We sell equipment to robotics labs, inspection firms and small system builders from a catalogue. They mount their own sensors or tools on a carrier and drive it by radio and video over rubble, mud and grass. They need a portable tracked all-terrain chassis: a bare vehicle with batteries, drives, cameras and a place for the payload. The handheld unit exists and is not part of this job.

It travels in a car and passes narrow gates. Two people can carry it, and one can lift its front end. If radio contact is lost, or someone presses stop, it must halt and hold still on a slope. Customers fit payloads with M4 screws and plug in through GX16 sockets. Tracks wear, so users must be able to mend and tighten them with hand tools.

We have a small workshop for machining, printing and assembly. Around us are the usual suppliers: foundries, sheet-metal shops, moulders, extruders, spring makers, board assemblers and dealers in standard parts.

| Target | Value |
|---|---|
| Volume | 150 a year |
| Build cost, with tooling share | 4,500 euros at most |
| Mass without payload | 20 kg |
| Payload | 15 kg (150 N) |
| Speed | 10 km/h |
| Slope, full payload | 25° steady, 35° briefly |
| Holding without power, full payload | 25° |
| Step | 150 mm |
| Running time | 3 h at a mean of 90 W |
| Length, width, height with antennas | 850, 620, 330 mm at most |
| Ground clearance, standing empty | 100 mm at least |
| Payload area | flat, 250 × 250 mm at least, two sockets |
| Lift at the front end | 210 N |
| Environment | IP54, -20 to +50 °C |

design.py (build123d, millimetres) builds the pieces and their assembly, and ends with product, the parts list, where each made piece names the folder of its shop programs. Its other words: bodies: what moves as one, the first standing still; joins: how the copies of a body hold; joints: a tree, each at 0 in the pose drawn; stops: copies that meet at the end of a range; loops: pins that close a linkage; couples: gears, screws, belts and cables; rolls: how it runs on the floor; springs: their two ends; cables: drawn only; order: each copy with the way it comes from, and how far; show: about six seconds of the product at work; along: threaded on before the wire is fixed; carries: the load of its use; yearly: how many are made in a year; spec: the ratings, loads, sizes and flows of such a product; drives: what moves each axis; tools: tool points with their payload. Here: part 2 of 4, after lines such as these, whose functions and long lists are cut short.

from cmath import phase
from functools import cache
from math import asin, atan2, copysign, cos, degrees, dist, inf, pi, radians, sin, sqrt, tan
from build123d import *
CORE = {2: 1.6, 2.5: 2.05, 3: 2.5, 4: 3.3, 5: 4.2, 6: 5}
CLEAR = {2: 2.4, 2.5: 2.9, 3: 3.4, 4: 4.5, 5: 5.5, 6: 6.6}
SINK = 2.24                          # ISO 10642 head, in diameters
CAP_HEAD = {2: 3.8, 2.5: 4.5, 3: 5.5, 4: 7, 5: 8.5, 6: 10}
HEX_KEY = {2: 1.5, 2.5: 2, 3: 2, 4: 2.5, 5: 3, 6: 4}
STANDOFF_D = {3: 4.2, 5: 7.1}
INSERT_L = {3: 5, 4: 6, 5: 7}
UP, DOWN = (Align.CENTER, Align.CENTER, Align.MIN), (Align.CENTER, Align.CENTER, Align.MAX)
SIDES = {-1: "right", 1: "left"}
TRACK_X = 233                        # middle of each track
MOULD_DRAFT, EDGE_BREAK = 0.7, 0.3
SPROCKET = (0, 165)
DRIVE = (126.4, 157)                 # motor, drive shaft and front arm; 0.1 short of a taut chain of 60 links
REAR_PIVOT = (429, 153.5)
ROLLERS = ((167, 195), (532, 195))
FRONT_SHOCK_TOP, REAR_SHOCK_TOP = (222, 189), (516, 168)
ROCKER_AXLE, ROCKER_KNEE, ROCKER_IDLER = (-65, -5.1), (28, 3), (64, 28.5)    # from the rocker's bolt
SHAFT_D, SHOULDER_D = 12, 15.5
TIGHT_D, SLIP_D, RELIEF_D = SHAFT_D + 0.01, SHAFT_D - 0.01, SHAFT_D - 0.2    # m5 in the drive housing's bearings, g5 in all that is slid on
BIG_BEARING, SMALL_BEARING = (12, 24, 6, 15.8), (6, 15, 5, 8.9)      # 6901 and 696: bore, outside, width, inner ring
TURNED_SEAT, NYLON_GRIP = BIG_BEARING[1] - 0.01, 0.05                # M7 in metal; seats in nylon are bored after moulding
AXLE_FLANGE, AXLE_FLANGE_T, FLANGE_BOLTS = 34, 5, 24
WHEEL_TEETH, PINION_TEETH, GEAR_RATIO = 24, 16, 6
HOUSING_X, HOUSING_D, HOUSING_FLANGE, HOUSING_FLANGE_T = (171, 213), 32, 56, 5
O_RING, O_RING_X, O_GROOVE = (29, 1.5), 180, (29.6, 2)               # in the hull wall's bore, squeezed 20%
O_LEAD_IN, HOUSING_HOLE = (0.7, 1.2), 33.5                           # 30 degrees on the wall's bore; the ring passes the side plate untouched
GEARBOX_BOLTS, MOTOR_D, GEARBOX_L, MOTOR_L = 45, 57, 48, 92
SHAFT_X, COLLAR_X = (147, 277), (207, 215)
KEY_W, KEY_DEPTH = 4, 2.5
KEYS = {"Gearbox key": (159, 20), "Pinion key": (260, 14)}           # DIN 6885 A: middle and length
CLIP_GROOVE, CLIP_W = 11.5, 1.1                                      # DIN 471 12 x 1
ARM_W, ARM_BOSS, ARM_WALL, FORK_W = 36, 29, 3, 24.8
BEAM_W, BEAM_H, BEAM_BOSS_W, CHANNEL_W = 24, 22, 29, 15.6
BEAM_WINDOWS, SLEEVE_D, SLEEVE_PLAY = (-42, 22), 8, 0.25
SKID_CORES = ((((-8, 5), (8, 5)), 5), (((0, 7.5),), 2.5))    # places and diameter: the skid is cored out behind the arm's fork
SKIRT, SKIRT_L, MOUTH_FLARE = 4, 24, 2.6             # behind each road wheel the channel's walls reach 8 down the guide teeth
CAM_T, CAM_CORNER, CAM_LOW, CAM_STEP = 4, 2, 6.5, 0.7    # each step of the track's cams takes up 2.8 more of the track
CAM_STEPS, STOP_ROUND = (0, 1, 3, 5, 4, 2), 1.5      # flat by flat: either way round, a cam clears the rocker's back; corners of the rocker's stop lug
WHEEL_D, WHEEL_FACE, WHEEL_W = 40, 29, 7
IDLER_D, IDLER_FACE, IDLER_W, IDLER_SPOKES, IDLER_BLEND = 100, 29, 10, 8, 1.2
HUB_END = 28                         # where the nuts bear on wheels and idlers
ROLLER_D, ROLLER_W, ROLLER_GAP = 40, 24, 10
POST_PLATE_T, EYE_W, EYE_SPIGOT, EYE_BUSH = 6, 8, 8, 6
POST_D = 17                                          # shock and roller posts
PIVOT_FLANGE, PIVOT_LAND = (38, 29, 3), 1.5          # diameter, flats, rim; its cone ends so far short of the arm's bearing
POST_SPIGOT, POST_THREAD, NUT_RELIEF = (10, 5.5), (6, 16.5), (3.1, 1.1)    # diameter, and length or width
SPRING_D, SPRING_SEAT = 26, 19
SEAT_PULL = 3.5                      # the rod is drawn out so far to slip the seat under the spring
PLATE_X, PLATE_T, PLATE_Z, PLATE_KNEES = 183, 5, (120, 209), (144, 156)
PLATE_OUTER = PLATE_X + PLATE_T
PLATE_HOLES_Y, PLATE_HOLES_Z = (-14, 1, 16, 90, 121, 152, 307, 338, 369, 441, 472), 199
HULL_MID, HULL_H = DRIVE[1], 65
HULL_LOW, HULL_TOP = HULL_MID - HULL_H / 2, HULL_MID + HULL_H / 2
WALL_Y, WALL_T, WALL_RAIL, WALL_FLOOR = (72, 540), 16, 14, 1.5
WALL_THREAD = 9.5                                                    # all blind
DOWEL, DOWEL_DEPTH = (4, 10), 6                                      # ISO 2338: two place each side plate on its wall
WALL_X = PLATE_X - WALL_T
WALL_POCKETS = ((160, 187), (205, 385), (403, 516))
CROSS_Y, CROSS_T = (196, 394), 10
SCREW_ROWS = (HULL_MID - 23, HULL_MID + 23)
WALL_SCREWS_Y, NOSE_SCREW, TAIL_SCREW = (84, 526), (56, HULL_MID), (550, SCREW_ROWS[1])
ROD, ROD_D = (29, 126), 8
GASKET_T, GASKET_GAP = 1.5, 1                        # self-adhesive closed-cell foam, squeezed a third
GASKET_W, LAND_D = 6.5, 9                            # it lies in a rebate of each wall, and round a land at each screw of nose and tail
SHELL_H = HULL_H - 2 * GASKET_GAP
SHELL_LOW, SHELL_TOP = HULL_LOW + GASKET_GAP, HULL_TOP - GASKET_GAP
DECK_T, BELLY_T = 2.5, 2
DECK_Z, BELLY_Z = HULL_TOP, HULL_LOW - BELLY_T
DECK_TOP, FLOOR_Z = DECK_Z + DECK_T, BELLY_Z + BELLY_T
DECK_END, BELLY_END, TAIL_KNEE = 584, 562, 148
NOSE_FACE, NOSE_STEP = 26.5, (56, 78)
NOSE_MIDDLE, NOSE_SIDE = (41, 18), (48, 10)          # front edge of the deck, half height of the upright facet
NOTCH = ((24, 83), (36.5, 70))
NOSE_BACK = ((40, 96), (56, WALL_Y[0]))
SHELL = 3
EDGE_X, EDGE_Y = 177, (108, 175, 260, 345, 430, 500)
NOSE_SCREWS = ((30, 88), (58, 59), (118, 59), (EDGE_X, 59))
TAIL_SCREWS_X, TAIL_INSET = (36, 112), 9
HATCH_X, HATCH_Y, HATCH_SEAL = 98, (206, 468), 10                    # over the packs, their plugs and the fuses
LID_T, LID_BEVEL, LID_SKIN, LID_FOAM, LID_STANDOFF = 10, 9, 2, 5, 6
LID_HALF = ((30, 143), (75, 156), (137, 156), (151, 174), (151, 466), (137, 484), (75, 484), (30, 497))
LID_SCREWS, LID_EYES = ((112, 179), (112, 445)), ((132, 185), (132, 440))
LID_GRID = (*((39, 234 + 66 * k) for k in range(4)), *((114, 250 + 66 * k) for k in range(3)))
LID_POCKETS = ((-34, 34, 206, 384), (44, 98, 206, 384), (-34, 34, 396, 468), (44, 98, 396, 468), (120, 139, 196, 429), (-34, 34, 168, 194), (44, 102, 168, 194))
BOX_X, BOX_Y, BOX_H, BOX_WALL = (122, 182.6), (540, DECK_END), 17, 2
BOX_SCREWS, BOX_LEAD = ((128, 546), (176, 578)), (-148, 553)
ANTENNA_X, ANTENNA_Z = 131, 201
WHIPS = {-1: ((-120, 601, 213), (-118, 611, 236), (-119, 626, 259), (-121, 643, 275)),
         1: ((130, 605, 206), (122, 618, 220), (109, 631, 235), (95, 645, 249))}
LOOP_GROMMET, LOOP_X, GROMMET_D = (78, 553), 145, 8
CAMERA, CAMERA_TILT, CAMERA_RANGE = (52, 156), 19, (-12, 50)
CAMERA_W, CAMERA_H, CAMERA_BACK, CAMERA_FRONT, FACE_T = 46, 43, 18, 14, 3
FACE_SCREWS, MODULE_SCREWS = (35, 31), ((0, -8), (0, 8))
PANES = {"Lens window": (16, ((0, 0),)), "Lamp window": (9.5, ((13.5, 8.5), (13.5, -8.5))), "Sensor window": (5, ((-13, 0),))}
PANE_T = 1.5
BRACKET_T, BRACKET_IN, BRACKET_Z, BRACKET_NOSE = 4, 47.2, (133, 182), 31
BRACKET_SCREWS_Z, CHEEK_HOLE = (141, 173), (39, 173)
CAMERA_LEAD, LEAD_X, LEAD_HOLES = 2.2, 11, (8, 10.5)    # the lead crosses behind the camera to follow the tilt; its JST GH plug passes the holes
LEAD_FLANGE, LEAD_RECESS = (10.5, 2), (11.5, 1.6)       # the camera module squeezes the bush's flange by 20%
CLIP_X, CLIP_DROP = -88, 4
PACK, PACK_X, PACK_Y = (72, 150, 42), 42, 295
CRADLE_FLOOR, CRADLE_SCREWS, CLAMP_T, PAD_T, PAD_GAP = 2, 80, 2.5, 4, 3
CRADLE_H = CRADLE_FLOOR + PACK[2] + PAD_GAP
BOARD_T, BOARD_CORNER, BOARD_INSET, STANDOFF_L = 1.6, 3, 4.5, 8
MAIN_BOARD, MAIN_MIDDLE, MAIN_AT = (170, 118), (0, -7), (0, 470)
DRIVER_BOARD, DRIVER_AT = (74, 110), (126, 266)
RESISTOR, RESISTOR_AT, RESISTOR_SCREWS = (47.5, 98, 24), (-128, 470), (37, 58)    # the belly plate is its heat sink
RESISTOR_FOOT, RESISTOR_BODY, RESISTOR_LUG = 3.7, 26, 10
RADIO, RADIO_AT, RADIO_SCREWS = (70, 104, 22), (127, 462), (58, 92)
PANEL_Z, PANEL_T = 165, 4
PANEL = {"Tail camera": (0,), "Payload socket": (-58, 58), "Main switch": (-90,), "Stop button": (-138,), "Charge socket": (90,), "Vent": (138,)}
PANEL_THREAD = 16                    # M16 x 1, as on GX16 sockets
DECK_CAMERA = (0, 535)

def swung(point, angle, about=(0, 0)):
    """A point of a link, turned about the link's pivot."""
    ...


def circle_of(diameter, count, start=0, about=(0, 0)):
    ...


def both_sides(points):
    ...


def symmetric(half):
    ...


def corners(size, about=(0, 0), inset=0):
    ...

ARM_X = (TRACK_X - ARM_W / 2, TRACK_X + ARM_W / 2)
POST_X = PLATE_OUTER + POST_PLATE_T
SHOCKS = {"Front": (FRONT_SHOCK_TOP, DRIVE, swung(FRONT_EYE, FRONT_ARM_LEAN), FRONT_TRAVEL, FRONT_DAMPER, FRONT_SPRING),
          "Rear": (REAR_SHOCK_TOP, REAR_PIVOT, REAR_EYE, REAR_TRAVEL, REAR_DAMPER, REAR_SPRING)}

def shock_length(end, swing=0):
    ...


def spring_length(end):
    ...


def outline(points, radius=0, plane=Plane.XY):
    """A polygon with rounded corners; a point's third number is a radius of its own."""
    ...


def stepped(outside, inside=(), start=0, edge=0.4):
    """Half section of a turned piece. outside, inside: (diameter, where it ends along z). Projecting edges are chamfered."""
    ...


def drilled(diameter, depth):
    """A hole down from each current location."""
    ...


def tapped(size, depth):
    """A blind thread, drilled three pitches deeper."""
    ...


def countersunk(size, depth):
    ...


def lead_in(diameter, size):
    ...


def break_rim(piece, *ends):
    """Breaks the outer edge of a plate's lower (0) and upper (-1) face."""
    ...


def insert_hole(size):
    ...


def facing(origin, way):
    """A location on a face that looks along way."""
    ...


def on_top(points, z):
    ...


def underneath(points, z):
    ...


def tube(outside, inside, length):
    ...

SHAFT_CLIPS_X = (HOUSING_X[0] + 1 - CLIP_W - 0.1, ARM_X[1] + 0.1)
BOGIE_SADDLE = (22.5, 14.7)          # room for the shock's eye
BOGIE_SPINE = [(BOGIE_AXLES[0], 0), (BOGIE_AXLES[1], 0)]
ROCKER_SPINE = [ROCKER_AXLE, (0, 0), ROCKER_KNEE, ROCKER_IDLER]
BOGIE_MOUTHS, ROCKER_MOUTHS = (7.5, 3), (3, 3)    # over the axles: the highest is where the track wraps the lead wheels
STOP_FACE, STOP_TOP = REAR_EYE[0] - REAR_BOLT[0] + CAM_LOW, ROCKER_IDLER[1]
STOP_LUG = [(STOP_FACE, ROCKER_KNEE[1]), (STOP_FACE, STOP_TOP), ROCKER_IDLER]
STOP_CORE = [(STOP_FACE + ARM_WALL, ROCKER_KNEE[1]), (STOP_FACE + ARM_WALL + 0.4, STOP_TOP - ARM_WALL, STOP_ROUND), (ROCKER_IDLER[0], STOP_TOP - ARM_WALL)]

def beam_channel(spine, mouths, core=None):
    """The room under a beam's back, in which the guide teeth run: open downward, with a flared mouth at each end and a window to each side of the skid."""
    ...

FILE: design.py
def beam(spine, mouths, road_axles, lug=None, core=None):
    """A rocking beam with its bolt at the origin and two bearing seats at each end."""
    _, seat, width, _ = SMALL_BEARING
    with BuildPart() as piece:
        with BuildSketch() as shape:
            for a, b in zip(spine, spine[1:]):
                SlotCenterPoint(((a[0] + b[0]) / 2, (a[1] + b[1]) / 2), b, BEAM_H)
            for u, v in road_axles:
                inward, low = -copysign(1, u), v - BEAM_H / 2 - SKIRT
                add(outline([(u - inward * BEAM_H / 2, v), (u - inward * BEAM_H / 2, low, 9), (u + inward * SKIRT_L / 2, low, 9), (u + inward * (SKIRT_L + 9), v - 7), (u + inward * SKIRT_L, v)]))
            if lug:
                add(outline(lug))
                fillet(shape.vertices().filter_by(lambda corner: abs(corner.X - STOP_FACE) < 0.01), STOP_ROUND)
        extrude(amount=BEAM_W / 2, both=True, taper=MOULD_DRAFT)
        for end in (spine[0], spine[-1]):
            faces = Pos(*end, BEAM_BOSS_W / 2), facing((*end, -BEAM_BOSS_W / 2), (0, 0, -1))
            with Locations(*faces):
                Cone(10.3, 10.1, 3, align=DOWN)
                drilled(seat - NYLON_GRIP, width)
                lead_in(seat - NYLON_GRIP, 0.4)
                drilled(12.5, BEAM_BOSS_W / 2)
        add(beam_channel(spine, mouths, core), mode=Mode.SUBTRACT)
        with Locations((0, 0, BEAM_W / 2)):
            drilled(SLEEVE_D + SLEEVE_PLAY, BEAM_W)
        for places, d in SKID_CORES:
            with Locations(*on_top(places, 0), *underneath(places, 0)):
                Cone(d / 2, d / 2 + BEAM_W / 2 * tan(radians(MOULD_DRAFT)), BEAM_W / 2, align=UP, mode=Mode.SUBTRACT)
    return piece.part


def make_bogie_beam():
    with BuildPart() as piece:
        add(beam(BOGIE_SPINE, BOGIE_MOUTHS, BOGIE_SPINE))
        with Locations((*BOGIE_SADDLE, 0)):
            Cylinder(8.5, BEAM_BOSS_W, mode=Mode.SUBTRACT)
    return piece.part


def make_rocker_beam():
    return beam(ROCKER_SPINE, ROCKER_MOUTHS, [ROCKER_AXLE], STOP_LUG, STOP_CORE)


def make_track_cam():
    """Two are clamped on each rear eye bolt, and the rocker's lug bears on one of their six flats: a higher flat holds the idler further out."""
    flats = [CAM_LOW + k * CAM_STEP - CAM_CORNER for k in CAM_STEPS]
    with BuildSketch() as shape:
        add(outline([swung((a, (2 * b - a) / sqrt(3)), 60 * k) for k, (a, b) in enumerate(zip(flats, flats[1:] + flats[:1]))]))
        offset(amount=CAM_CORNER)
    return flat_piece(shape.sketch, CAM_T, [([(0, 0)], 4.2)])


def make_pivot_sleeve():
    return tube(SLEEVE_D, 5.2, FORK_W - 0.1)


EYE_SPACER_L = (FORK_W - EYE_W) / 2 - 0.35


def make_eye_spacer():
    return tube(SLEEVE_D, EYE_BUSH + 0.2, EYE_SPACER_L)


EYE_BUSH_L = {"Front": FORK_W - 0.45, "Rear": EYE_W + 0.3}    # the eye bolt clamps its arm's cheeks on these


def make_front_eye_bush():
    return tube(EYE_BUSH, 4.2, EYE_BUSH_L["Front"])


def make_rear_eye_bush():
    return tube(EYE_BUSH, 4.2, EYE_BUSH_L["Rear"])


AXLE_THREAD = (HUB_END - 1.5, HUB_END + 6.5)


def make_wheel_axle():
    inner, seat, end = BEAM_BOSS_W / 2 - SMALL_BEARING[2], *AXLE_THREAD
    with BuildPart() as axle:
        revolve(stepped([(4, -seat), (6, -inner), (8, inner), (6, seat), (4, end)], start=-end))
    return axle.part


def wheel_hub():
    """Section of the hub of wheels and idlers, from the nut's face to the nose that bears on the bearing's inner ring."""
    nose = BEAM_BOSS_W / 2
    return [(5.4, HUB_END), (3.02, HUB_END), (3.02, nose), (4.3, nose), (4.35, nose + 1), (5.5, nose + 1.5)]


def make_road_wheel():
    """z = 0 is the middle of the track."""
    r, face, back = WHEEL_D / 2, WHEEL_FACE, WHEEL_FACE - WHEEL_W
    with BuildPart() as wheel:
        revolve(outline([*wheel_hub(), (5.7, back + 1.5), (r - 3.9, back + 1.5), (r - 3.7, back), (r - 0.7, back), (r, back + 0.7), (r - 0.1, face - 0.7),
                         (r - 0.8, face), (r - 3.7, face), (r - 4.3, face - 2.5), (5.6, face - 2.5)], plane=Plane.XZ))
    return wheel.part


def make_idler():
    """z = 0 is the middle of the track."""
    r, face, back, blend = IDLER_D / 2, IDLER_FACE, IDLER_FACE - IDLER_W, IDLER_BLEND
    groove = [(r - 5.8, face - 3.8), (r - 5, face - 3), (r - 3.8, face - 3), (r - 3, face - 3.8)]
    with BuildPart() as idler:
        revolve(outline([*wheel_hub(), (5.6, back, blend), (r - 7, back), (r - 6, back + 1), *groove, (r - 2.8, back), (r - 0.6, back), (r, back + 0.6), (r - 0.15, face - 1),
                         (r - 1.1, face), (r - 8.6, face), (r - 8.9, back + 2.5, blend), (5.6, back + 2.5, blend)], plane=Plane.XZ))
        spoke = outline(symmetric([(0.95, HUB_END - 0.5), (1.1, back + 2.5, blend), (2.4, back + 2.5), (2.4, back + 2)]), plane=Plane.YZ.offset(4.5))
        with PolarLocations(0, IDLER_SPOKES):
            add(extrude(spoke, r - 8 - 4.5, mode=Mode.PRIVATE))
    return idler.part


def roller_section():
    r, face, gap = ROLLER_D / 2, ROLLER_W / 2, ROLLER_GAP / 2
    seat, floor = (SMALL_BEARING[1] - NYLON_GRIP) / 2, ROLLER_W / 2 - SMALL_BEARING[2]
    half = [(5.9, 0), (6, gap - 1.2), (9.5, gap - 0.3), (r - 0.6, gap), (r, gap + 0.6), (r - 0.1, face - 0.6), (r - 0.7, face), (r - 3, face), (r - 3.2, gap + 2.5),
            (9.7, gap + 2.5), (9.5, face), (seat + 0.4, face), (seat, face - 0.4), (seat, floor), (6, floor), (5.9, floor - 0.6), (3.5, floor - 0.6), (3.4, 0)]
    return outline(half + [(x, -z) for x, z in half[-2:0:-1]], plane=Plane.XZ)


def make_roller():
    with BuildPart() as roller:
        revolve(roller_section())
        with Locations(*on_top(circle_of(26.6, 4), ROLLER_W / 2)):
            drilled(5.6, ROLLER_W)
    return roller.part


PIVOT_CONE, PIVOT_THREAD = ARM_X[0] - PLATE_OUTER - PIVOT_FLANGE[2] - PIVOT_LAND, 8
PIVOT_HOLES = circle_of(FLANGE_BOLTS, 6)


def make_rear_pivot():
    """z = 0 is the side plate's outer face."""
    d, flats, t = PIVOT_FLANGE
    inner, clip = ARM_X[0] - PLATE_OUTER, SHAFT_CLIPS_X[1] - PLATE_OUTER
    with BuildPart() as pivot:
        revolve(stepped([(SHAFT_D - 0.02, 0), (d, t), (SHOULDER_D, inner), (SLIP_D, clip), (CLIP_GROOVE, clip + CLIP_W), (SLIP_D, clip + 4)], start=-PLATE_T))
        with Locations((0, 0, t)):
            Cone(d / 2 - 0.4, SHOULDER_D / 2, PIVOT_CONE, align=UP)
        Box(2 * d, flats, 8 * d, mode=Mode.INTERSECT)
        with Locations(*underneath(PIVOT_HOLES, 0)):
            drilled(4, PIVOT_THREAD)
            drilled(CORE[4], t + PIVOT_CONE)
    return pivot.part


def post(steps):
    """z = 0 is the post plate's face. The spigot sits in that plate, and a screw through the side plate draws the post down on it."""
    spigot, length = POST_SPIGOT
    with BuildPart() as piece:
        revolve(stepped([(spigot - 0.03, 0), *steps], start=-length))
        with Locations(facing((0, 0, -length), (0, 0, -1))):
            tapped(*POST_THREAD)
    return piece.part


EYE_END, SHOCK_THREAD = TRACK_X + EYE_W / 2 + 0.1, 12.5


def make_shock_post():
    with BuildPart() as piece:
        add(post([(POST_D, TRACK_X - EYE_W / 2 - 0.1 - POST_X), (EYE_SPIGOT, EYE_END - POST_X)]))
        with Locations((0, 0, EYE_END - POST_X)):
            tapped(5, SHOCK_THREAD)
    return piece.part


ROLLER_NUT_X = TRACK_X + ROLLER_W / 2 + 0.15


def make_roller_post():
    inner, nut = TRACK_X - ROLLER_W / 2 - POST_X, ROLLER_NUT_X - POST_X
    return post([(POST_D, inner - 2), (8.5, inner), (6, nut), (NUT_RELIEF[0], nut + NUT_RELIEF[1]), (4, nut + 6.5)])


def post_plate(points, posts, through):
    """x and y are the robot's y and z."""
    with BuildPart() as plate:
        extrude(outline(points, 4), POST_PLATE_T)
        for places, d in ((posts, POST_SPIGOT[0]), ([through], CLEAR[5])):
            with Locations(*on_top(places, POST_PLATE_T)):
                drilled(d, POST_PLATE_T)
    return plate.part


# The plates stay 4 or more inside the way of the links' bosses, even when the top run is slack
POST_PLATES = {"Front": ([(156, 205), (156, 186), (188, 171), (229, 176), (235, 183), (235, 195), (228, 202), (178, 205)], (ROLLERS[0], FRONT_SHOCK_TOP), (CROSS_Y[0], SCREW_ROWS[1])),
               "Rear": ([(494, 155), (494, 180), (521, 206), (540, 206), (560, 184), (560, 172), (540, 155)], (ROLLERS[1], REAR_SHOCK_TOP), TAIL_SCREW)}
POSTS = [p for _, posts, _ in POST_PLATES.values() for p in posts]


def make_front_post_plate():
    return post_plate(*POST_PLATES["Front"])


def make_rear_post_plate():
    return post_plate(*POST_PLATES["Rear"])


def shock_eye(outside, bore):
    Cylinder(outside / 2, EYE_W, rotation=(0, 90, 0))
    Cylinder(bore / 2, 2 * EYE_W, rotation=(0, 90, 0), mode=Mode.SUBTRACT)


def make_shock_body(end):
    """The top eye is at the origin, its axis along x."""
    length, collar = SHOCKS[end][4]
    with BuildPart() as body:
        revolve(stepped([(13, -length + 3), (19, -collar), (28, -collar + 5), (19, -24), (22, -9), (7.5, -5)], [(4.1, -length + 6), (14, -20), (0, -5)], start=-length, edge=0.8))
        shock_eye(14, EYE_SPIGOT + 0.1)
    return body.part


def make_shock_rod(end):
    """The lower eye is at the origin. The piston ends the way out, the bump stop the way in."""
    # The bump stop is rubber; it is drawn as one with the rod
    out, into = (shock_length(end, swing) for swing in SHOCKS[end][3])
    length = SHOCKS[end][4][0]
    piston = out - length + 6
    with BuildPart() as rod:
        revolve(stepped([(7, SPRING_SEAT - 7), (4, SPRING_SEAT + 3.5 + SEAT_PULL), (10, into - length), (4, piston), (13.9, piston + 4)], start=4))
        shock_eye(12, EYE_BUSH + 0.1)
    return rod.part


def make_spring_seat():
    """Slotted, so that it slips onto the rod under the squeezed spring, which lies on z = 0."""
    with BuildPart() as seat:
        revolve(outline([(2.05, -7), (4, -7), (11, -3), (13.5, -3), (13.5, 0), (9.9, 0), (9.9, 1), (8.5, 3), (2.05, 3)], plane=Plane.XZ))
        Box(SPRING_D, 4.1, SPRING_D, align=(Align.MIN, Align.CENTER, Align.CENTER), mode=Mode.SUBTRACT)
    return seat.part


def spring(end):
    # The room that the coil takes up
    with BuildPart() as coil:
        revolve(stepped([(SPRING_D, spring_length(end))], [(SPRING_D - 2 * SHOCKS[end][5][0], spring_length(end))], edge=0))
    return coil.part


def make_front_spring():
    return spring("Front")


def make_rear_spring():
    return spring("Rear")


# ================================================================ hull
AXLE_SCREWS = [*circle_of(FLANGE_BOLTS, 6, 30, SPROCKET), *(swung(p, 0, REAR_PIVOT) for p in PIVOT_HOLES)]
GEARBOX_SCREWS = circle_of(GEARBOX_BOLTS, 4, 45, DRIVE)
SHORT_SIDE_SCREWS = [*((WALL_SCREWS_Y[0], z) for z in SCREW_ROWS), (WALL_SCREWS_Y[1], SCREW_ROWS[0])]
LONG_SIDE_SCREWS = [(CROSS_Y[0], SCREW_ROWS[0]), *((CROSS_Y[1], z) for z in SCREW_ROWS)]
SUNK_INSIDE = {4: AXLE_SCREWS, POST_THREAD[0]: POSTS}
DOWELS = [(y, HULL_MID) for y in WALL_SCREWS_Y]
SUNK_OUTSIDE = [*SHORT_SIDE_SCREWS, *LONG_SIDE_SCREWS, NOSE_SCREW]


def make_left_side_plate():
    """x and y are the robot's y and z; z = 0 is the inner face."""
    low, top = PLATE_Z
    with BuildPart() as plate:
        with BuildSketch() as shape:
            Polygon((-28, top), (-28, PLATE_KNEES[0]), (1, low - 5), (13, low), (558, low), (592, PLATE_KNEES[1]), (592, top), align=None)
            fillet(shape.vertices().filter_by(lambda v: v.Y == top), 18)
            fillet(shape.vertices().filter_by(lambda v: v.Y in PLATE_KNEES), 10)
            fillet(shape.vertices().filter_by(lambda v: v.Y <= low), 3)
        extrude(amount=PLATE_T)
        break_rim(plate, 0, -1)
        for places, d in (([(y, PLATE_HOLES_Z) for y in PLATE_HOLES_Y], 4.2), ([SPROCKET, REAR_PIVOT], SHAFT_D), ([DRIVE], HOUSING_HOLE),
                          (DOWELS, DOWEL[0] + 0.1), ([*GEARBOX_SCREWS, ROD], CLEAR[4]), ([plan[2] for plan in POST_PLATES.values()], CLEAR[5])):
            with Locations(*on_top(places, PLATE_T)):
                drilled(d, PLATE_T)
        with Locations(*on_top(SUNK_OUTSIDE, PLATE_T)):
            countersunk(5, PLATE_T)
        for size, places in SUNK_INSIDE.items():
            with Locations(*underneath(places, 0)):
                countersunk(size, PLATE_T)
    return plate.part


def make_right_side_plate():
    with BuildPart() as plate:
        add(mirror(make_left_side_plate(), Plane.XY, mode=Mode.PRIVATE))
    return plate.part


WALL_THREADS = [facing((y, s * HULL_H / 2, EDGE_X - WALL_X), (0, s, 0)) for s in (-1, 1) for y in EDGE_Y]
WALL_FACE_THREADS = [(y, z - HULL_MID) for y in WALL_SCREWS_Y for z in SCREW_ROWS]


def make_hull_wall():
    """x is the robot's y, z = 0 the inner face. It is symmetric about y = 0, so one piece serves both sides."""
    rows = [z - HULL_MID for z in SCREW_ROWS]
    with BuildPart() as wall:
        with Locations((sum(WALL_Y) / 2, 0)):
            Box(WALL_Y[1] - WALL_Y[0], HULL_H, WALL_T, align=UP)
            with Locations(*((0, s * HULL_H / 2) for s in SIDES)):
                Box(WALL_Y[1] - WALL_Y[0], 2 * GASKET_GAP, GASKET_W, align=UP, mode=Mode.SUBTRACT)
        with BuildSketch():
            for a, b in WALL_POCKETS:
                with Locations(((a + b) / 2, 0)):
                    RectangleRounded(b - a, HULL_H - 2 * WALL_RAIL, 6)
        extrude(amount=WALL_T - WALL_FLOOR, mode=Mode.SUBTRACT)
        for places, d in (([(DRIVE[0], 0)], HOUSING_D), (circle_of(GEARBOX_BOLTS, 4, 45, (DRIVE[0], 0)), CLEAR[4]),
                          ([(y, v) for y in CROSS_Y for v in rows], CLEAR[5])):
            with Locations(*on_top(places, WALL_T)):
                drilled(d, WALL_T)
        with Locations((DRIVE[0], 0, WALL_T)):
            Cone(HOUSING_D / 2, HOUSING_D / 2 + O_LEAD_IN[0], O_LEAD_IN[1], align=DOWN, mode=Mode.SUBTRACT)
        with Locations(*((y, 0, WALL_T) for y in WALL_SCREWS_Y)):
            drilled(DOWEL[0], DOWEL_DEPTH)
            drilled(DOWEL[0] - 0.2, DOWEL_DEPTH + 1)
        with Locations(*WALL_THREADS, *on_top(WALL_FACE_THREADS, WALL_T)):
            tapped(5, WALL_THREAD)
    return wall.part


CROSS_SIZE, CROSS_WINDOWS = (2 * WALL_X, DECK_Z - FLOOR_Z), ((-102, 88), (0, 96), (102, 88))
CROSS_WINDOW_H = 50
CLIP_Z = HULL_MID + CROSS_WINDOW_H / 2
CROSS_THREADS = [facing((s * WALL_X, z - HULL_MID, CROSS_T / 2), (s, 0, 0)) for s in SIDES for z in SCREW_ROWS]


def make_cross_member():
    with BuildPart() as member:
        with BuildSketch():
            Rectangle(*CROSS_SIZE)
            for x, width in CROSS_WINDOWS:
                with Locations((x, 0)):
                    RectangleRounded(width, CROSS_WINDOW_H, 8, mode=Mode.SUBTRACT)
        extrude(amount=CROSS_T)
        with Locations(*CROSS_THREADS):
            tapped(5, 16)
    return member.part


def make_cross_rod():
    with BuildPart() as rod:
        revolve(stepped([(ROD_D, PLATE_X)], start=-PLATE_X))
        with Locations(Pos(0, 0, PLATE_X), facing((0, 0, -PLATE_X), (0, 0, -1))):
            tapped(4, 9)
    return rod.part


def hull_outline(end):
    edge = PLATE_X - 0.3
    return outline(symmetric([*NOTCH, (NOTCH[1][0], NOSE_MIDDLE[0]), (NOSE_STEP[0], NOSE_MIDDLE[0]), (NOSE_STEP[1], NOSE_SIDE[0]), (edge, NOSE_SIDE[0]), (edge, end)]), 1)


def tail_screws(end):
    return both_sides([(x, end - TAIL_INSET) for x in TAIL_SCREWS_X])


def edge_screws(end):
    return [*both_sides([*NOSE_SCREWS, *((EDGE_X, y) for y in EDGE_Y)]), *tail_screws(end)]


def flat_piece(shape, thickness, holes):
    with BuildPart() as piece:
        with BuildSketch():
            add(shape)
            for places, d in holes:
                with Locations(*places):
                    Circle(d / 2, mode=Mode.SUBTRACT)
        extrude(amount=thickness)
    return piece.part


def hatch(grow):
    with BuildSketch() as sketch:
        with Locations((0, sum(HATCH_Y) / 2)):
            RectangleRounded(2 * (HATCH_X + grow), HATCH_Y[1] - HATCH_Y[0] + 2 * grow, 6 + grow)
    return sketch.sketch


def make_deck():
    holes = [(edge_screws(DECK_END), CLEAR[5]), (both_sides(LID_SCREWS), STANDOFF_D[5]), ([BOX_LEAD, LOOP_GROMMET], GROMMET_D), ([DECK_CAMERA], PANEL_THREAD + 0.3)]
    with BuildPart() as deck:
        add(flat_piece(hull_outline(DECK_END) - hatch(0), DECK_T, holes))
        break_rim(deck, 0, -1)
        with Locations(*underneath(both_sides(BOX_SCREWS), 0)):
            countersunk(3, DECK_T)
    return deck.part


BOARD_HOLES = {"Main board": [*corners(MAIN_BOARD, MAIN_MIDDLE, BOARD_INSET), (0, MAIN_MIDDLE[1] + BOARD_INSET - MAIN_BOARD[1] / 2), (-10, 36.5)], "Driver board": corners(DRIVER_BOARD, inset=BOARD_INSET)}
BOARDS = [("Main board", MAIN_AT), *(("Driver board", (s * DRIVER_AT[0], DRIVER_AT[1])) for s in SIDES)]
STANDOFFS = [swung(hole, 0, at) for piece, at in BOARDS for hole in BOARD_HOLES[piece]]
CRADLE_HOLES = [(0, PACK_Y + s * CRADLE_SCREWS / 2) for s in (-1, 1)]
RESISTOR_HOLES = corners(RESISTOR_SCREWS, RESISTOR_AT)

def make_belly_plate():
    holes = [(edge_screws(BELLY_END), CLEAR[5]), (STANDOFFS, STANDOFF_D[3]), (CRADLE_HOLES + RESISTOR_HOLES, CLEAR[4]), (corners(RADIO_SCREWS, RADIO_AT), CLEAR[3])]
    with BuildPart() as belly:
        add(flat_piece(hull_outline(BELLY_END), BELLY_T, holes))
        break_rim(belly, 0, -1)
    return belly.part


def hull_gasket(end):
    inside = outline(symmetric([*NOSE_BACK, (WALL_X, WALL_Y[0]), (WALL_X, end - 2 * TAIL_INSET)]), 4)
    land = WALL_X + GASKET_W - 0.2
    lands = [outline([(s * x, y) for x, y in ((land, NOSE_SCREWS[-1][1]), (PLATE_OUTER, NOSE_SCREWS[-1][1]), (PLATE_OUTER, WALL_Y[1] + 0.2), (land, WALL_Y[1] + 0.2))]) for s in SIDES]
    return flat_piece(hull_outline(end) - inside - lands, GASKET_T, [([*both_sides(NOSE_SCREWS), *tail_screws(end)], LAND_D + 0.5)])


def make_deck_gasket():
    return hull_gasket(DECK_END)


def make_belly_gasket():
    return hull_gasket(BELLY_END)


def make_lid_gasket():
    return flat_piece(hatch(HATCH_SEAL) - hatch(0), LID_FOAM, [])


def lid_pockets():
    with BuildSketch() as sketch:
        for x0, x1, y0, y1 in LID_POCKETS:
            with Locations(*{(s * (x0 + x1) / 2, (y0 + y1) / 2) for s in SIDES}):
                RectangleRounded(x1 - x0, y1 - y0, 6)
    return sketch.sketch


def make_payload_lid():
    """z = 0 is the underside. It lies on four standoffs, which set the gasket's squeeze."""
    with BuildPart() as lid:
        extrude(outline(symmetric(LID_HALF)), LID_T)
        chamfer(lid.edges().group_by(Axis.Z)[-1], LID_BEVEL)
        break_rim(lid, 0)
        extrude(lid_pockets(), LID_T - LID_SKIN, mode=Mode.SUBTRACT)
        with Locations(*on_top(both_sides(LID_SCREWS), LID_T)):
            drilled(CLEAR[5], LID_T)
        with Locations(*on_top(both_sides(LID_EYES), LID_T)):
            drilled(8, LID_T)
            lead_in(8, EDGE_BREAK)
        with Locations(*on_top(both_sides(LID_GRID), LID_T)):
            tapped(4, 6)
            lead_in(4, EDGE_BREAK)
    return lid.part


def faceted(half_width, wall, back):
    """The nose's facets, wall inside their outer faces, from the front to back."""
    sections = []
    for x, (edge, flat) in ((half_width, NOSE_SIDE), (NOSE_STEP[1], NOSE_SIDE), (NOSE_STEP[0], NOSE_MIDDLE)):
        upper = [(NOSE_FACE + wall, flat - 0.4 * wall), (edge + 0.5 * wall, SHELL_H / 2 - wall), (back, SHELL_H / 2 - wall)]
        sections.append((x, [(y, HULL_MID + v) for y, v in upper] + [(y, HULL_MID - v) for y, v in upper[::-1]]))
    with BuildPart() as body:
        loft([outline(points, plane=Plane.YZ.offset(x)) for x, points in sections + [(-x, p) for x, p in sections[::-1]]], ruled=True)
    return body.part


def insert_bosses(places, size=5):
    """Those under deck and belly plate end in a land, which sets the gasket's squeeze."""
    for place in places:
        land = GASKET_GAP * (abs(place.position.X) < PLATE_X)
        with Locations(place * Pos(0, 0, -land)):
            Cylinder(size + 0.6, INSERT_L[size] + 4 - land, align=DOWN)
        with Locations(place):
            Cylinder(LAND_D / 2, INSERT_L[size], align=DOWN)
            insert_hole(size)


def ends_of_hull(place):
    return [facing((s * PLATE_X, *place), (s, 0, 0)) for s in SIDES]


NOSE_INSERTS = [*on_top(both_sides(NOSE_SCREWS), HULL_TOP), *underneath(both_sides(NOSE_SCREWS), HULL_LOW), *ends_of_hull(NOSE_SCREW)]
TAIL_INSERTS = [*on_top(tail_screws(DECK_END), HULL_TOP), *underneath(tail_screws(BELLY_END), HULL_LOW), *ends_of_hull(TAIL_SCREW)]
NOTCH_BACK = NOTCH[0][1]


def make_nose():
    notch = lambda grow: outline(symmetric([(NOTCH[0][0] + 0.4 * grow, NOTCH_BACK + grow), (NOTCH[1][0] + grow, NOTCH[1][1] + 0.4 * grow), (NOTCH[1][0] + grow, 0)]), plane=Plane.XY.offset(HULL_LOW))
    room = faceted(PLATE_X - PANEL_T, SHELL, DRIVE[0]) - extrude(notch(PANEL_T), HULL_H)
    with BuildPart() as nose:
        add(faceted(PLATE_X, 0, WALL_Y[0]))
        extrude(outline(symmetric(NOSE_BACK), plane=Plane.XY.offset(SHELL_LOW)), SHELL_H)
        add(room, mode=Mode.SUBTRACT)
        extrude(notch(0), HULL_H, mode=Mode.SUBTRACT)
        insert_bosses(NOSE_INSERTS)
        for x, heights, d in ((0, BRACKET_SCREWS_Z, CLEAR[4]), (LEAD_X, [CAMERA[1]], GROMMET_D)):
            with Locations(*(facing((x, NOTCH_BACK, z), (0, -1, 0)) for z in heights)):
                drilled(d, PANEL_T)
    return nose.part


def make_tail():
    front = WALL_Y[1]
    with BuildPart() as tail:
        extrude(outline([(front, SHELL_LOW), (BELLY_END, SHELL_LOW), (DECK_END, TAIL_KNEE), (DECK_END, SHELL_TOP), (front, SHELL_TOP)], plane=Plane.YZ), PLATE_X, both=True)
        extrude(outline([(front, SHELL_LOW + SHELL), (BELLY_END - 1.5, SHELL_LOW + SHELL), (DECK_END - PANEL_T, TAIL_KNEE + 0.5), (DECK_END - PANEL_T, SHELL_TOP - SHELL), (front, SHELL_TOP - SHELL)], plane=Plane.YZ),
                PLATE_X - PANEL_T, both=True, mode=Mode.SUBTRACT)
        with Locations((0, front, SHELL_TOP)):
            Box(2 * WALL_X, 2 * (DECK_END - 2 * TAIL_INSET - front), SHELL, align=DOWN, mode=Mode.SUBTRACT)
        insert_bosses(TAIL_INSERTS)
        with Locations(*(facing((x, DECK_END, PANEL_Z), (0, 1, 0)) for places in PANEL.values() for x in places)):
            drilled(PANEL_THREAD + 0.4, PANEL_T)
    return tail.part


def rear_box(side):
    """z = 0 is the deck. It covers the antenna's nut and lead."""
    size, middle = (BOX_X[1] - BOX_X[0], BOX_Y[1] - BOX_Y[0]), (side * sum(BOX_X) / 2, sum(BOX_Y) / 2)
    with BuildPart() as box:
        with BuildSketch():
            with Locations(middle):
                RectangleRounded(*size, 2)
        extrude(amount=BOX_H)
        chamfer(box.edges().group_by(Axis.Z)[-1], 0.8)
        with Locations(middle):
            Box(size[0] - 2 * BOX_WALL, size[1] - 2 * BOX_WALL, BOX_H - BOX_WALL, align=UP, mode=Mode.SUBTRACT)
        with Locations(*((side * x, y) for x, y in BOX_SCREWS)):
            Cylinder(4.8, BOX_H - 1, align=UP)
        with Locations(*underneath([(side * x, y) for x, y in BOX_SCREWS], 0)):
            insert_hole(3)
        for x, d in ((ANTENNA_X, 6.5), (LOOP_X, GROMMET_D))[:1 + (side > 0)]:
            with Locations(facing((side * x, BOX_Y[1], ANTENNA_Z - DECK_TOP), (0, 1, 0))):
                drilled(d, BOX_WALL)
    return box.part


def make_right_rear_box():
    return rear_box(-1)


def make_left_rear_box():
    return rear_box(1)


# ================================================================ nose camera
def make_camera_bracket():
    half, back = BRACKET_IN / 2, NOTCH_BACK
    (low, top), nose = BRACKET_Z, BRACKET_NOSE
    with BuildPart() as bracket:
        with BuildSketch(Plane.XY.offset(low)):
            with Locations((0, back)):
                RectangleRounded(BRACKET_IN + 2 * BRACKET_T, 2 * back, 2 * BRACKET_T, align=(Align.CENTER, Align.MAX))
            with Locations((0, back - BRACKET_T)):
                RectangleRounded(BRACKET_IN, 2 * back, BRACKET_T, align=(Align.CENTER, Align.MAX), mode=Mode.SUBTRACT)
        extrude(amount=top - low)
        extrude(outline([(nose, low + 8), (nose + 7, low), (back, low), (back, top), (nose + 7, top), (nose, top - 8)], plane=Plane.YZ), BRACKET_IN, both=True, mode=Mode.INTERSECT)
        for place, d in ((CAMERA, 4.2), (CHEEK_HOLE, 5.5)):
            with Locations(facing((half + BRACKET_T, *place), (1, 0, 0))):
                drilled(d, BRACKET_IN + 2 * BRACKET_T)
        for x, heights, d in ((0, BRACKET_SCREWS_Z, 4), (LEAD_X, [CAMERA[1]], LEAD_HOLES[1])):
            with Locations(*(facing((x, back, z), (0, 1, 0)) for z in heights)):
                drilled(d, BRACKET_T)
    return bracket.part


CAMERA_ROOM, CAMERA_FLOOR = (38, 26, 4.5), 3 - CAMERA_BACK


def make_camera_housing():
    """The tilt axis is x; the camera looks along z."""
    with BuildPart() as housing:
        with BuildSketch(Plane.XY.offset(-CAMERA_BACK)):
            RectangleRounded(CAMERA_W, CAMERA_H, 3)
        extrude(amount=CAMERA_BACK + CAMERA_FRONT)
        with BuildSketch(Plane.XY.offset(CAMERA_FLOOR)):
            RectangleRounded(*CAMERA_ROOM)
        extrude(amount=CAMERA_FRONT - CAMERA_FLOOR, mode=Mode.SUBTRACT)
        with Locations(*on_top(corners(FACE_SCREWS), CAMERA_FRONT)):
            tapped(2.5, 6)
        for places, d in ((MODULE_SCREWS, CLEAR[2]), ([(-LEAD_X, 0)], LEAD_HOLES[0])):
            with Locations(*underneath(places, -CAMERA_BACK)):
                drilled(d, 3)
        with Locations((-LEAD_X, 0, CAMERA_FLOOR)):
            drilled(*LEAD_RECESS)
        with Locations(facing((CAMERA_W / 2, 0, 0), (1, 0, 0))):
            drilled(4, CAMERA_W)
    return housing.part


def make_camera_face():
    with BuildPart() as face:
        with BuildSketch():
            RectangleRounded(CAMERA_W, CAMERA_H, 3)
        extrude(amount=FACE_T)
        break_rim(face, -1)
        for d, places in PANES.values():
            with Locations(*on_top(places, FACE_T)):
                drilled(d + 0.2, PANE_T)
                drilled(d - 1.5, FACE_T)
        with Locations(*on_top(corners(FACE_SCREWS), FACE_T)):
            drilled(CLEAR[2.5], FACE_T)
    return face.part


def make_camera_module():
    with BuildPart() as module:
        with BuildSketch():
            RectangleRounded(30, 25, 4)
        extrude(amount=21)
        with BuildSketch(Plane.XY.offset(21)):
            RectangleRounded(37, 25, 4.5)
        extrude(amount=2)
        for d, places in PANES.values():
            with Locations(*on_top(places, 23)):
                Cylinder(d / 2 - 1.5, 6.5, align=UP)
        with Locations(*underneath(MODULE_SCREWS, 0)):
            drilled(2, 5)
    return module.part


def make_disc(diameter, thickness):
    with BuildPart() as disc:
        Cylinder(diameter / 2, thickness, align=UP)
    return disc.part


# ================================================================ electrics
def board(size, holes, middle=(0, 0)):
    with BuildSketch() as shape:
        with Locations(middle):
            RectangleRounded(*size, BOARD_CORNER)
    return flat_piece(shape.sketch, BOARD_T, [(holes, 3.2)])


def make_main_board():
    return board(MAIN_BOARD, BOARD_HOLES["Main board"], MAIN_MIDDLE)


def make_driver_board():
    return board(DRIVER_BOARD, BOARD_HOLES["Driver board"])


def make_battery_cradle():
    bays = [(s * PACK_X, 0) for s in SIDES]
    with BuildPart() as cradle:
        with BuildSketch():
            RectangleRounded(2 * PACK_X + PACK[0] + 6, PACK[1] + 6, 5)
        extrude(amount=12)
        Box(2 * PACK_X - PACK[0] - 1, CRADLE_SCREWS + 12, CRADLE_H, align=UP)
        with Locations(*on_top(bays, CRADLE_FLOOR)):
            Box(PACK[0] + 1, PACK[1] + 1, CRADLE_H, align=UP, mode=Mode.SUBTRACT)
        with Locations(*bays):
            Box(PACK[0] - 20, PACK[1] - 20, CRADLE_H, mode=Mode.SUBTRACT)
        with Locations((0, 0, 12)):
            Box(20, CRADLE_SCREWS - 12, CRADLE_H - 18, align=UP, mode=Mode.SUBTRACT)
        screws = [(x, y - PACK_Y) for x, y in CRADLE_HOLES]
        with Locations(*on_top(screws, CRADLE_H), *underneath(screws, 0)):
            insert_hole(4)
    return cradle.part


def make_battery_clamp():
    with BuildSketch() as shape:
        RectangleRounded(2 * PACK_X + 30, CRADLE_SCREWS + 20, 6)
        RectangleRounded(2 * PACK_X - 30, CRADLE_SCREWS - 24, 6, mode=Mode.SUBTRACT)
    return flat_piece(shape.sketch, CLAMP_T, [([(x, y - PACK_Y) for x, y in CRADLE_HOLES], CLEAR[4])])


def make_battery_pad():
    with BuildSketch() as shape:
        RectangleRounded(24, CRADLE_SCREWS + 10, 3)
    return flat_piece(shape.sketch, PAD_T, [])


def make_battery():
    with BuildPart() as pack:
        Box(*PACK, align=UP)
        fillet(pack.edges().filter_by(Axis.Y), 4)
    return pack.part


def make_radio():
    with BuildPart() as radio:
        Box(*RADIO, align=UP)
        fillet(radio.edges().filter_by(Axis.Z), 3)
        with Locations(*((x, 0, RADIO[2]) for x in range(-25, 26, 10))):
            Box(5, RADIO[1], 3, align=DOWN, mode=Mode.SUBTRACT)
        with Locations(*(facing((x, RADIO[1] / 2, 12), (0, 1, 0)) for x in (-24, 0, 24))):
            Cylinder(3.2, 8, align=UP)
        with Locations(*underneath(corners(RADIO_SCREWS), 0)):
            drilled(3, 6)
    return radio.part


def make_braking_resistor():
    width, length, height = RESISTOR
    with BuildPart() as resistor:
        Box(width, length, RESISTOR_FOOT, align=UP)
        Box(RESISTOR_BODY, length, height, align=UP)
        with Locations(*((x, 0, height) for x in (-8, 0, 8))):
            Box(4, length, 3, align=DOWN, mode=Mode.SUBTRACT)
        with Locations((0, 0, height / 2)):
            Cylinder(2.5, length + 2 * RESISTOR_LUG, rotation=(90, 0, 0))
        with Locations(*on_top(corners(RESISTOR_SCREWS), RESISTOR_FOOT)):
            drilled(CLEAR[4], RESISTOR_FOOT)
    return resistor.part


PANEL_BEHIND = 20


def make_panel_part(proud, hollow=0, button=0):
    """A part for a hole of 16: z = 0 is the panel's outer face."""
    with BuildPart() as part:
        revolve(stepped([(13, -11), (PANEL_THREAD, 0), (20, 1.5), (17, proud)], start=-PANEL_BEHIND))
        with Locations((0, 0, proud)):
            if hollow:
                drilled(12.5, hollow)
            if button:
                Cylinder(6, button, align=UP)
    return part.part


def make_stop_button():
    with BuildPart() as button:
        add(make_panel_part(11))
        revolve(outline([(0, 11), (15, 11), (15, 18, 4), (0, 20)], plane=Plane.XZ))
    return button.part


def make_antenna(side):
    """z = 0 is the rear box's face; the whip is a flexible lead and keeps the curve that it is given."""
    base = antenna_base(side)
    whip = [Vector(0, 0, 7), *(base.to_local_coords(Vector(p)) for p in WHIPS[side])]
    with BuildPart() as antenna:
        revolve(stepped([(6, 0), (8.5, 8)], start=-7))
        with BuildLine():
            path = Spline(*whip, tangents=((0, 0, 1), whip[-1] - whip[-2]), tangent_scalars=(0.6, 1))
        with BuildSketch(Plane.XY.offset(7)):
            Circle(1.2)
        sweep()
        with Locations(facing(path @ 1 - (path % 1), path % 1)):
            Cone(2.5, 5.5, 4, align=UP)
            with Locations((0, 0, 4)):
                Cylinder(5.5, 14, align=UP)
    return antenna.part


def antenna_base(side):
    return Plane((side * ANTENNA_X, BOX_Y[1], ANTENNA_Z), x_dir=(1, 0, 0), z_dir=(0, 1, 0))


# ================================================================ standard parts
@cache
def make_screw(standard, d, length):
    r, head = d / 2, {"ISO4762": d, "ISO7380": 0.55 * d, "ISO10642": 0, "ISO4026": 0}[standard]
    top = {"ISO4762": [(r, 0), (CAP_HEAD[d] / 2, 0), (CAP_HEAD[d] / 2, 0.9 * d), (0.45 * CAP_HEAD[d], d)],
           "ISO7380": [(r, 0), (0.95 * d, 0), (0.95 * d, 0.08 * d), (0.86 * d, 0.22 * d), (0.65 * d, 0.42 * d), (0.38 * d, head)],
           "ISO10642": [(r, -d * (SINK - 1) / 2), (d * SINK / 2, 0)],
           "ISO4026": [(r, 0)]}[standard]
    key = {"ISO4762": 0.78 * d, "ISO4026": d / 2}.get(standard, HEX_KEY[d])
    with BuildPart() as screw:
        revolve(outline([(0, -length), (0.78 * r, -length), (r, 0.12 * d - length), *top, (0, head)], plane=Plane.XZ))
        with BuildSketch(Plane.XY.offset(head)):
            RegularPolygon(key / 2, 6, major_radius=False)
        extrude(amount=-0.42 * d, mode=Mode.SUBTRACT)
    return screw.part


def make_nut(d, flats, height, collar=0, flange=0):
    with BuildPart() as nut:
        with BuildSketch():
            RegularPolygon(flats / 2, 6, major_radius=False)
        extrude(amount=height)
        if collar:
            Cylinder(0.46 * flats, collar, align=UP)
        if flange:
            Cylinder(flange / 2, 0.8, align=UP)
        Hole(d / 2)
    return nut.part


def make_ring(outside, inside, height, start=0):
    with BuildPart() as ring:
        revolve(stepped([(outside, start + height)], [(inside, start + height)], start=start, edge=0))
    return ring.part


def make_inner_ring(bearing):
    return make_ring(bearing[3], bearing[0], bearing[2])


def make_outer_ring(bearing):
    """With the balls and the two seals, which stand back from the faces."""
    _, outside, width, inner = bearing
    with BuildPart() as ring:
        revolve(stepped([(outside, width)], [(outside - 3, 0.3), (inner + 0.1, width - 0.3), (outside - 3, width)], edge=0))
    return ring.part


def make_circlip():
    with BuildPart() as clip:
        add(make_ring(15.5, CLIP_GROOVE, 1))
        Box(10, 2, 4, align=(Align.MIN, Align.CENTER, Align.CENTER), mode=Mode.SUBTRACT)
    return clip.part


def make_o_ring():
    with BuildPart() as ring:
        Torus(sum(O_RING) / 2, O_RING[1] / 2)
    return ring.part


def make_cable_clip():
    """Its foot, at z = 0, is stuck under a cross member's upper bar."""
    with BuildPart() as clip:
        Box(12, CROSS_T - 1, 1.2, align=DOWN)
        Box(6, CROSS_T - 1, CLIP_DROP + 2.6, align=DOWN)
        with Locations(facing((0, CROSS_T / 2, -CLIP_DROP), (0, 1, 0))):
            drilled(CAMERA_LEAD, CROSS_T)
    return clip.part


def make_key(name):
    with BuildPart() as key:
        with BuildSketch():
            SlotOverall(KEYS[name][1], KEY_W)
        extrude(amount=KEY_W)
    return key.part


def make_dowel():
    with BuildPart() as dowel:
        revolve(stepped([DOWEL]))
    return dowel.part


def make_lead_bush():
    """z = 0 is the camera's back."""
    neck = CAMERA_FLOOR + CAMERA_BACK - LEAD_RECESS[1]
    with BuildPart() as bush:
        revolve(stepped([(LEAD_HOLES[0], neck), (LEAD_FLANGE[0], neck + LEAD_FLANGE[1])], [(CAMERA_LEAD, neck + LEAD_FLANGE[1])], edge=0))
    return bush.part


def make_grommet(wall, cable):
    with BuildPart() as grommet:
        revolve(stepped([(9.6, 0), (GROMMET_D, wall), (11, wall + 1.5)], [(cable, wall + 1.5)], start=-1.5, edge=0))
    return grommet.part


# ================================================================ where every copy goes, what it moves with, and in which order
PLACES, BODIES, JOINS, JOINTS, LOOPS, COUPLES, SPRINGS, STOPS, DRIVES = {}, {"hull": []}, [], [], [], [], [], [], []
ACROSS, ABOVE, BELOW, AHEAD, BEHIND = (1, 0, 0), (0, 0, 1), (0, 0, -1), (0, -1, 0), (0, 1, 0)


def put(piece, place, body="hull", fast=None, by="press"):
    """One more copy of a piece; fast names the copy that it is joined to."""
    PLACES.setdefault(piece, []).append(place)
    name = f"{piece}-{len(PLACES[piece])}"
    BODIES.setdefault(body, []).append(name)
    if fast:
        JOINS.append([name, fast, by])
    return name


def step(names, way=ABOVE, travel=60):
    return {"put": [names] if isinstance(names, str) else list(names), "from": list(way), "travel": travel}


def group(name, steps, way=ABOVE, travel=100):
    return [{"group": name, "steps": steps}, step("@" + name, way, travel)]


def axis_of(place):
    return tuple(Plane(place).z_dir)


def driven(piece, places, body="hull", fast=None):
    """Screws, nuts or inserts, each put in along its own axis: one step for each direction."""
    ways = {}
    for place in places:
        ways.setdefault(tuple(round(v, 4) + 0 for v in axis_of(place)), []).append(put(piece, place, body, fast))
    return [step(names, way, 50) for way, names in ways.items()]


def outward(side, x, at=(0, 0), turn=0):
    return Location(Plane((side * x, *at), x_dir=(0, 1, 0), z_dir=(side, 0, 0))) * Rot(0, 0, side * turn)


def inward(side, x, at=(0, 0), turn=0):
    return outward(side, x, at, turn) * Rot(180, 0, 0)


def across(x, at=(0, 0), turn=0):
    return outward(1, x, at, turn)


def hinge(name, on, moves, side, at, **more):
    JOINTS.append({"name": name, "type": "hinge", "on": on, "moves": moves, "at": [side * TRACK_X, *at], "axis": ACROSS, **more})


def bearing(size, place, shaft_body, seat_body, seat, shaft=None):
    return [put(f"Bearing {size} inner ring", place, shaft_body, shaft), put(f"Bearing {size} outer ring", place, seat_body, seat)]


def hull_frame():
    belly = put("Belly plate", Pos(0, 0, BELLY_Z))
    standoffs = [put("Standoff", Pos(*p, BELLY_Z), fast=belly) for p in STANDOFFS]
    steps = [{"put": [belly]}, step(standoffs, BELOW, 20), step(put("Belly gasket", Pos(0, 0, FLOOR_Z), fast=belly, by="glue"))]
    walls = [put("Hull wall", outward(s, WALL_X, (0, HULL_MID))) for s in SIDES]
    for (side, name), wall in zip(SIDES.items(), walls):
        steps += group(f"{name} wall", [{"put": [wall]}, *driven("Dowel", [outward(side, PLATE_X - DOWEL_DEPTH, p) for p in DOWELS], fast=wall)], travel=80)
    members = [put("Cross member", Location(Plane.XZ.offset(-y - CROSS_T / 2)) * Pos(0, HULL_MID)) for y in CROSS_Y]
    steps += [step(members, travel=80), step([put("Cable clip", Pos(CLIP_X, y, CLIP_Z), fast=member, by="glue") for y, member in zip(CROSS_Y, members)], BELOW, 10)]
    nose, tail = put("Nose", Pos()), put("Tail", Pos())
    JOINS.extend([end, wall, "glue"] for end in (nose, tail) for wall in walls)    # silicone sealant in the butt joints; screws carry the load
    bracket_screws = [facing((0, NOTCH_BACK + PANEL_T, z), BEHIND) for z in BRACKET_SCREWS_Z]
    steps += group("nose", [{"put": [nose]}, *driven("Insert M5", NOSE_INSERTS, fast=nose), *driven("Camera grommet", [facing((LEAD_X, NOTCH_BACK, CAMERA[1]), BEHIND)]),
                            *nose_camera(), *driven("Camera screw, thread lock", bracket_screws)])
    panel = []
    for piece, places in PANEL.items():
        for x in places:
            panel += panel_part("Panel camera" if "camera" in piece else piece, facing((x, DECK_END, PANEL_Z), BEHIND), PANEL_T)
    steps += group("tail", [{"put": [tail]}, *driven("Insert M5", TAIL_INSERTS, fast=tail), *panel])
    return steps + driven("Hull screw, thread lock", underneath(edge_screws(BELLY_END), BELLY_Z))


def panel_part(piece, place, wall):
    return driven(piece, [place]) + driven("Panel nut", [place * Pos(0, 0, -wall) * Rot(180, 0, 0)])


CAMERA_PLACE = Location(Plane((0, *CAMERA), x_dir=ACROSS, z_dir=(0, -cos(radians(CAMERA_TILT)), sin(radians(CAMERA_TILT)))))


def nose_camera():
    """The camera tilts by hand between two wave washers."""
    at, looks = CAMERA_PLACE, axis_of(CAMERA_PLACE)
    housing, bracket = put("Camera housing", at, "camera"), put("Camera bracket", Pos())
    face = put("Camera face", at * Pos(0, 0, CAMERA_FRONT), "camera", housing, "glue")    # on silicone sealant
    panes = [put(piece, at * Pos(*p, CAMERA_FRONT + FACE_T - PANE_T), "camera", face, "glue") for piece, (_, places) in PANES.items() for p in places]
    head = [{"put": [housing]}, step(put("Lead bush", at * Pos(-LEAD_X, 0, -CAMERA_BACK), "camera", housing), looks, 40), step(put("Camera module", at * Pos(0, 0, CAMERA_FLOOR), "camera"), looks),
            *driven("Module screw", [at * p for p in underneath(MODULE_SCREWS, -CAMERA_BACK)], "camera"),
            step(face, looks), step(panes, looks, 10), *driven("Face screw", [at * p for p in on_top(corners(FACE_SCREWS), CAMERA_FRONT + FACE_T)], "camera")]
    washers = [put("Wave washer", outward(s, CAMERA_W / 2 + 0.05, CAMERA), "camera") for s in SIDES]
    JOINTS.append({"name": "camera tilt", "type": "hinge", "on": "hull", "moves": "camera", "at": [0, *CAMERA], "axis": ACROSS, "range": CAMERA_RANGE, "holds_by": [washers[0], bracket]})
    pivots = [outward(s, BRACKET_IN / 2 + BRACKET_T, CAMERA) for s in SIDES]
    return group("nose camera", [{"put": [bracket]}, *group("camera head", head, AHEAD, 70), step(washers, AHEAD, 40), *driven("Pivot screw, thread lock", pivots, "camera")], AHEAD)


def side_plate(side):
    """The plate takes its axles and posts on the bench, and is then screwed to the hull."""
    name, out = SIDES[side], (side, 0, 0)
    steps = [{"put": [put(f"{name.capitalize()} side plate", across(side * PLATE_X))]},
             step([put("Sprocket axle", outward(side, PLATE_OUTER, SPROCKET)), put("Rear pivot", outward(side, PLATE_OUTER, REAR_PIVOT))], out),
             step([put(f"{end} post plate", across(side * (PLATE_OUTER + POST_PLATE_T / 2) - POST_PLATE_T / 2)) for end in POST_PLATES], out),
             *driven("Flange screw, thread lock", [inward(side, PLATE_X, p) for p in AXLE_SCREWS]),
             step([*(put("Roller post", outward(side, POST_X, p)) for p in ROLLERS), *(put("Shock post", outward(side, POST_X, SHOCKS[end][0])) for end in SHOCKS)], out),
             *driven("Post screw, thread lock", [inward(side, PLATE_X, p) for p in POSTS])]
    return [*group(f"{name} side", steps, out),
            *driven("Side screw, thread lock", [outward(side, PLATE_OUTER, p) for p in (*SHORT_SIDE_SCREWS, NOSE_SCREW)]),
            *driven("Cross member screw, thread lock", [outward(side, PLATE_OUTER, p) for p in LONG_SIDE_SCREWS]),
            *driven("Front post plate screw, thread lock", [outward(side, POST_X, POST_PLATES["Front"][2])]),
            *driven("Lid and tail screw", [outward(side, POST_X, TAIL_SCREW)])]


def shaft_key(side, piece, shaft):
    place = outward(side, KEYS[piece][0], DRIVE) * Location(Plane((SHAFT_D / 2 - KEY_DEPTH, 0, 0), x_dir=ABOVE, z_dir=ACROSS))
    return step(put(piece, place, f"{SIDES[side]} shaft", shaft), BEHIND, 12)


def drive_unit(side):
    """The gear motor from inside, then housing and shaft from outside; four screws draw both onto the hull's wall."""
    # No pressing goes through the balls: the outer bearing is pressed on the shaft by its inner ring and into the housing by its outer one, the inner bearing by both at once
    name, out, back = SIDES[side], (side, 0, 0), (-side, 0, 0)
    shaft_body, rotor_body, width = f"{name} shaft", f"{name} rotor", BIG_BEARING[2]
    housing, shaft = put("Drive housing", outward(side, PLATE_OUTER, DRIVE)), put("Drive shaft", outward(side, SHAFT_X[0], DRIVE), shaft_body)
    spindle = [{"put": [shaft]}, step(bearing(6901, outward(side, COLLAR_X[0] - width, DRIVE), shaft_body, "hull", housing, shaft), back, 70)]
    steps = [{"put": [housing]}, step(put("O-ring", outward(side, O_RING_X, DRIVE)), back, 20), *group(f"{name} spindle", spindle, out, 80),
             step(bearing(6901, outward(side, HOUSING_X[0] + 1, DRIVE), shaft_body, "hull", housing, shaft), back, 40),
             step(put("Shaft seal", outward(side, HOUSING_X[1] - 5, DRIVE), fast=housing), out, 80),
             step(put("Circlip", outward(side, SHAFT_CLIPS_X[0] + 0.05, DRIVE), shaft_body, shaft, "snap"), back, 30),
             shaft_key(side, "Gearbox key", shaft)]
    face = outward(side, WALL_X, DRIVE)
    case, stator, brake = put("Gearbox housing", face), put("Motor stator", face), put("Motor brake", face)
    carrier, rotor = put("Gearbox output", outward(side, SHAFT_X[0] - 1, DRIVE), shaft_body), put("Motor rotor", face, rotor_body)
    hinge(f"{name} shaft", "hull", shaft_body, side, DRIVE)
    hinge(f"{name} rotor", "hull", rotor_body, side, DRIVE)
    COUPLES.append({"follows": f"{name} rotor", "drive": f"{name} shaft", "ratio": GEAR_RATIO, "between": [rotor, carrier], "unit": True})
    DRIVES.append({"joint": f"{name} drive", "by": [stator, rotor], "rated": 6, "peak": 14, "speed": 3000, "brake": True})
    return [{"put": [case, stator, brake, carrier, rotor], "path": [[-side * 4, 0, 0], [0, 0, 80]]}, *group(f"{name} drive shaft", steps, out),
            *driven("Gearbox screw, thread lock", [outward(side, PLATE_OUTER + HOUSING_FLANGE_T, p) for p in GEARBOX_SCREWS])], shaft


def wheel_pair(side, name, piece, at, beam_body, beam_copy):
    """Two wheels clamped on a live axle, either side of the guide teeth."""
    hinge(name, beam_body, name, side, at)
    face = lambda s, x: Pos(side * TRACK_X, 0, 0) * outward(s, x, at)
    seats = [step(bearing(696, face(s, BEAM_BOSS_W / 2 - SMALL_BEARING[2]), name, beam_body, beam_copy), (s, 0, 0), 40) for s in SIDES]
    return [seats[0], step(put("Wheel axle", across(side * TRACK_X, at), name), ACROSS, 70), seats[1],
            *(step(put(piece, face(s, 0), name), (s, 0, 0), 40) for s in SIDES), *driven("Flange nut", [face(s, HUB_END) for s in SIDES], name)]
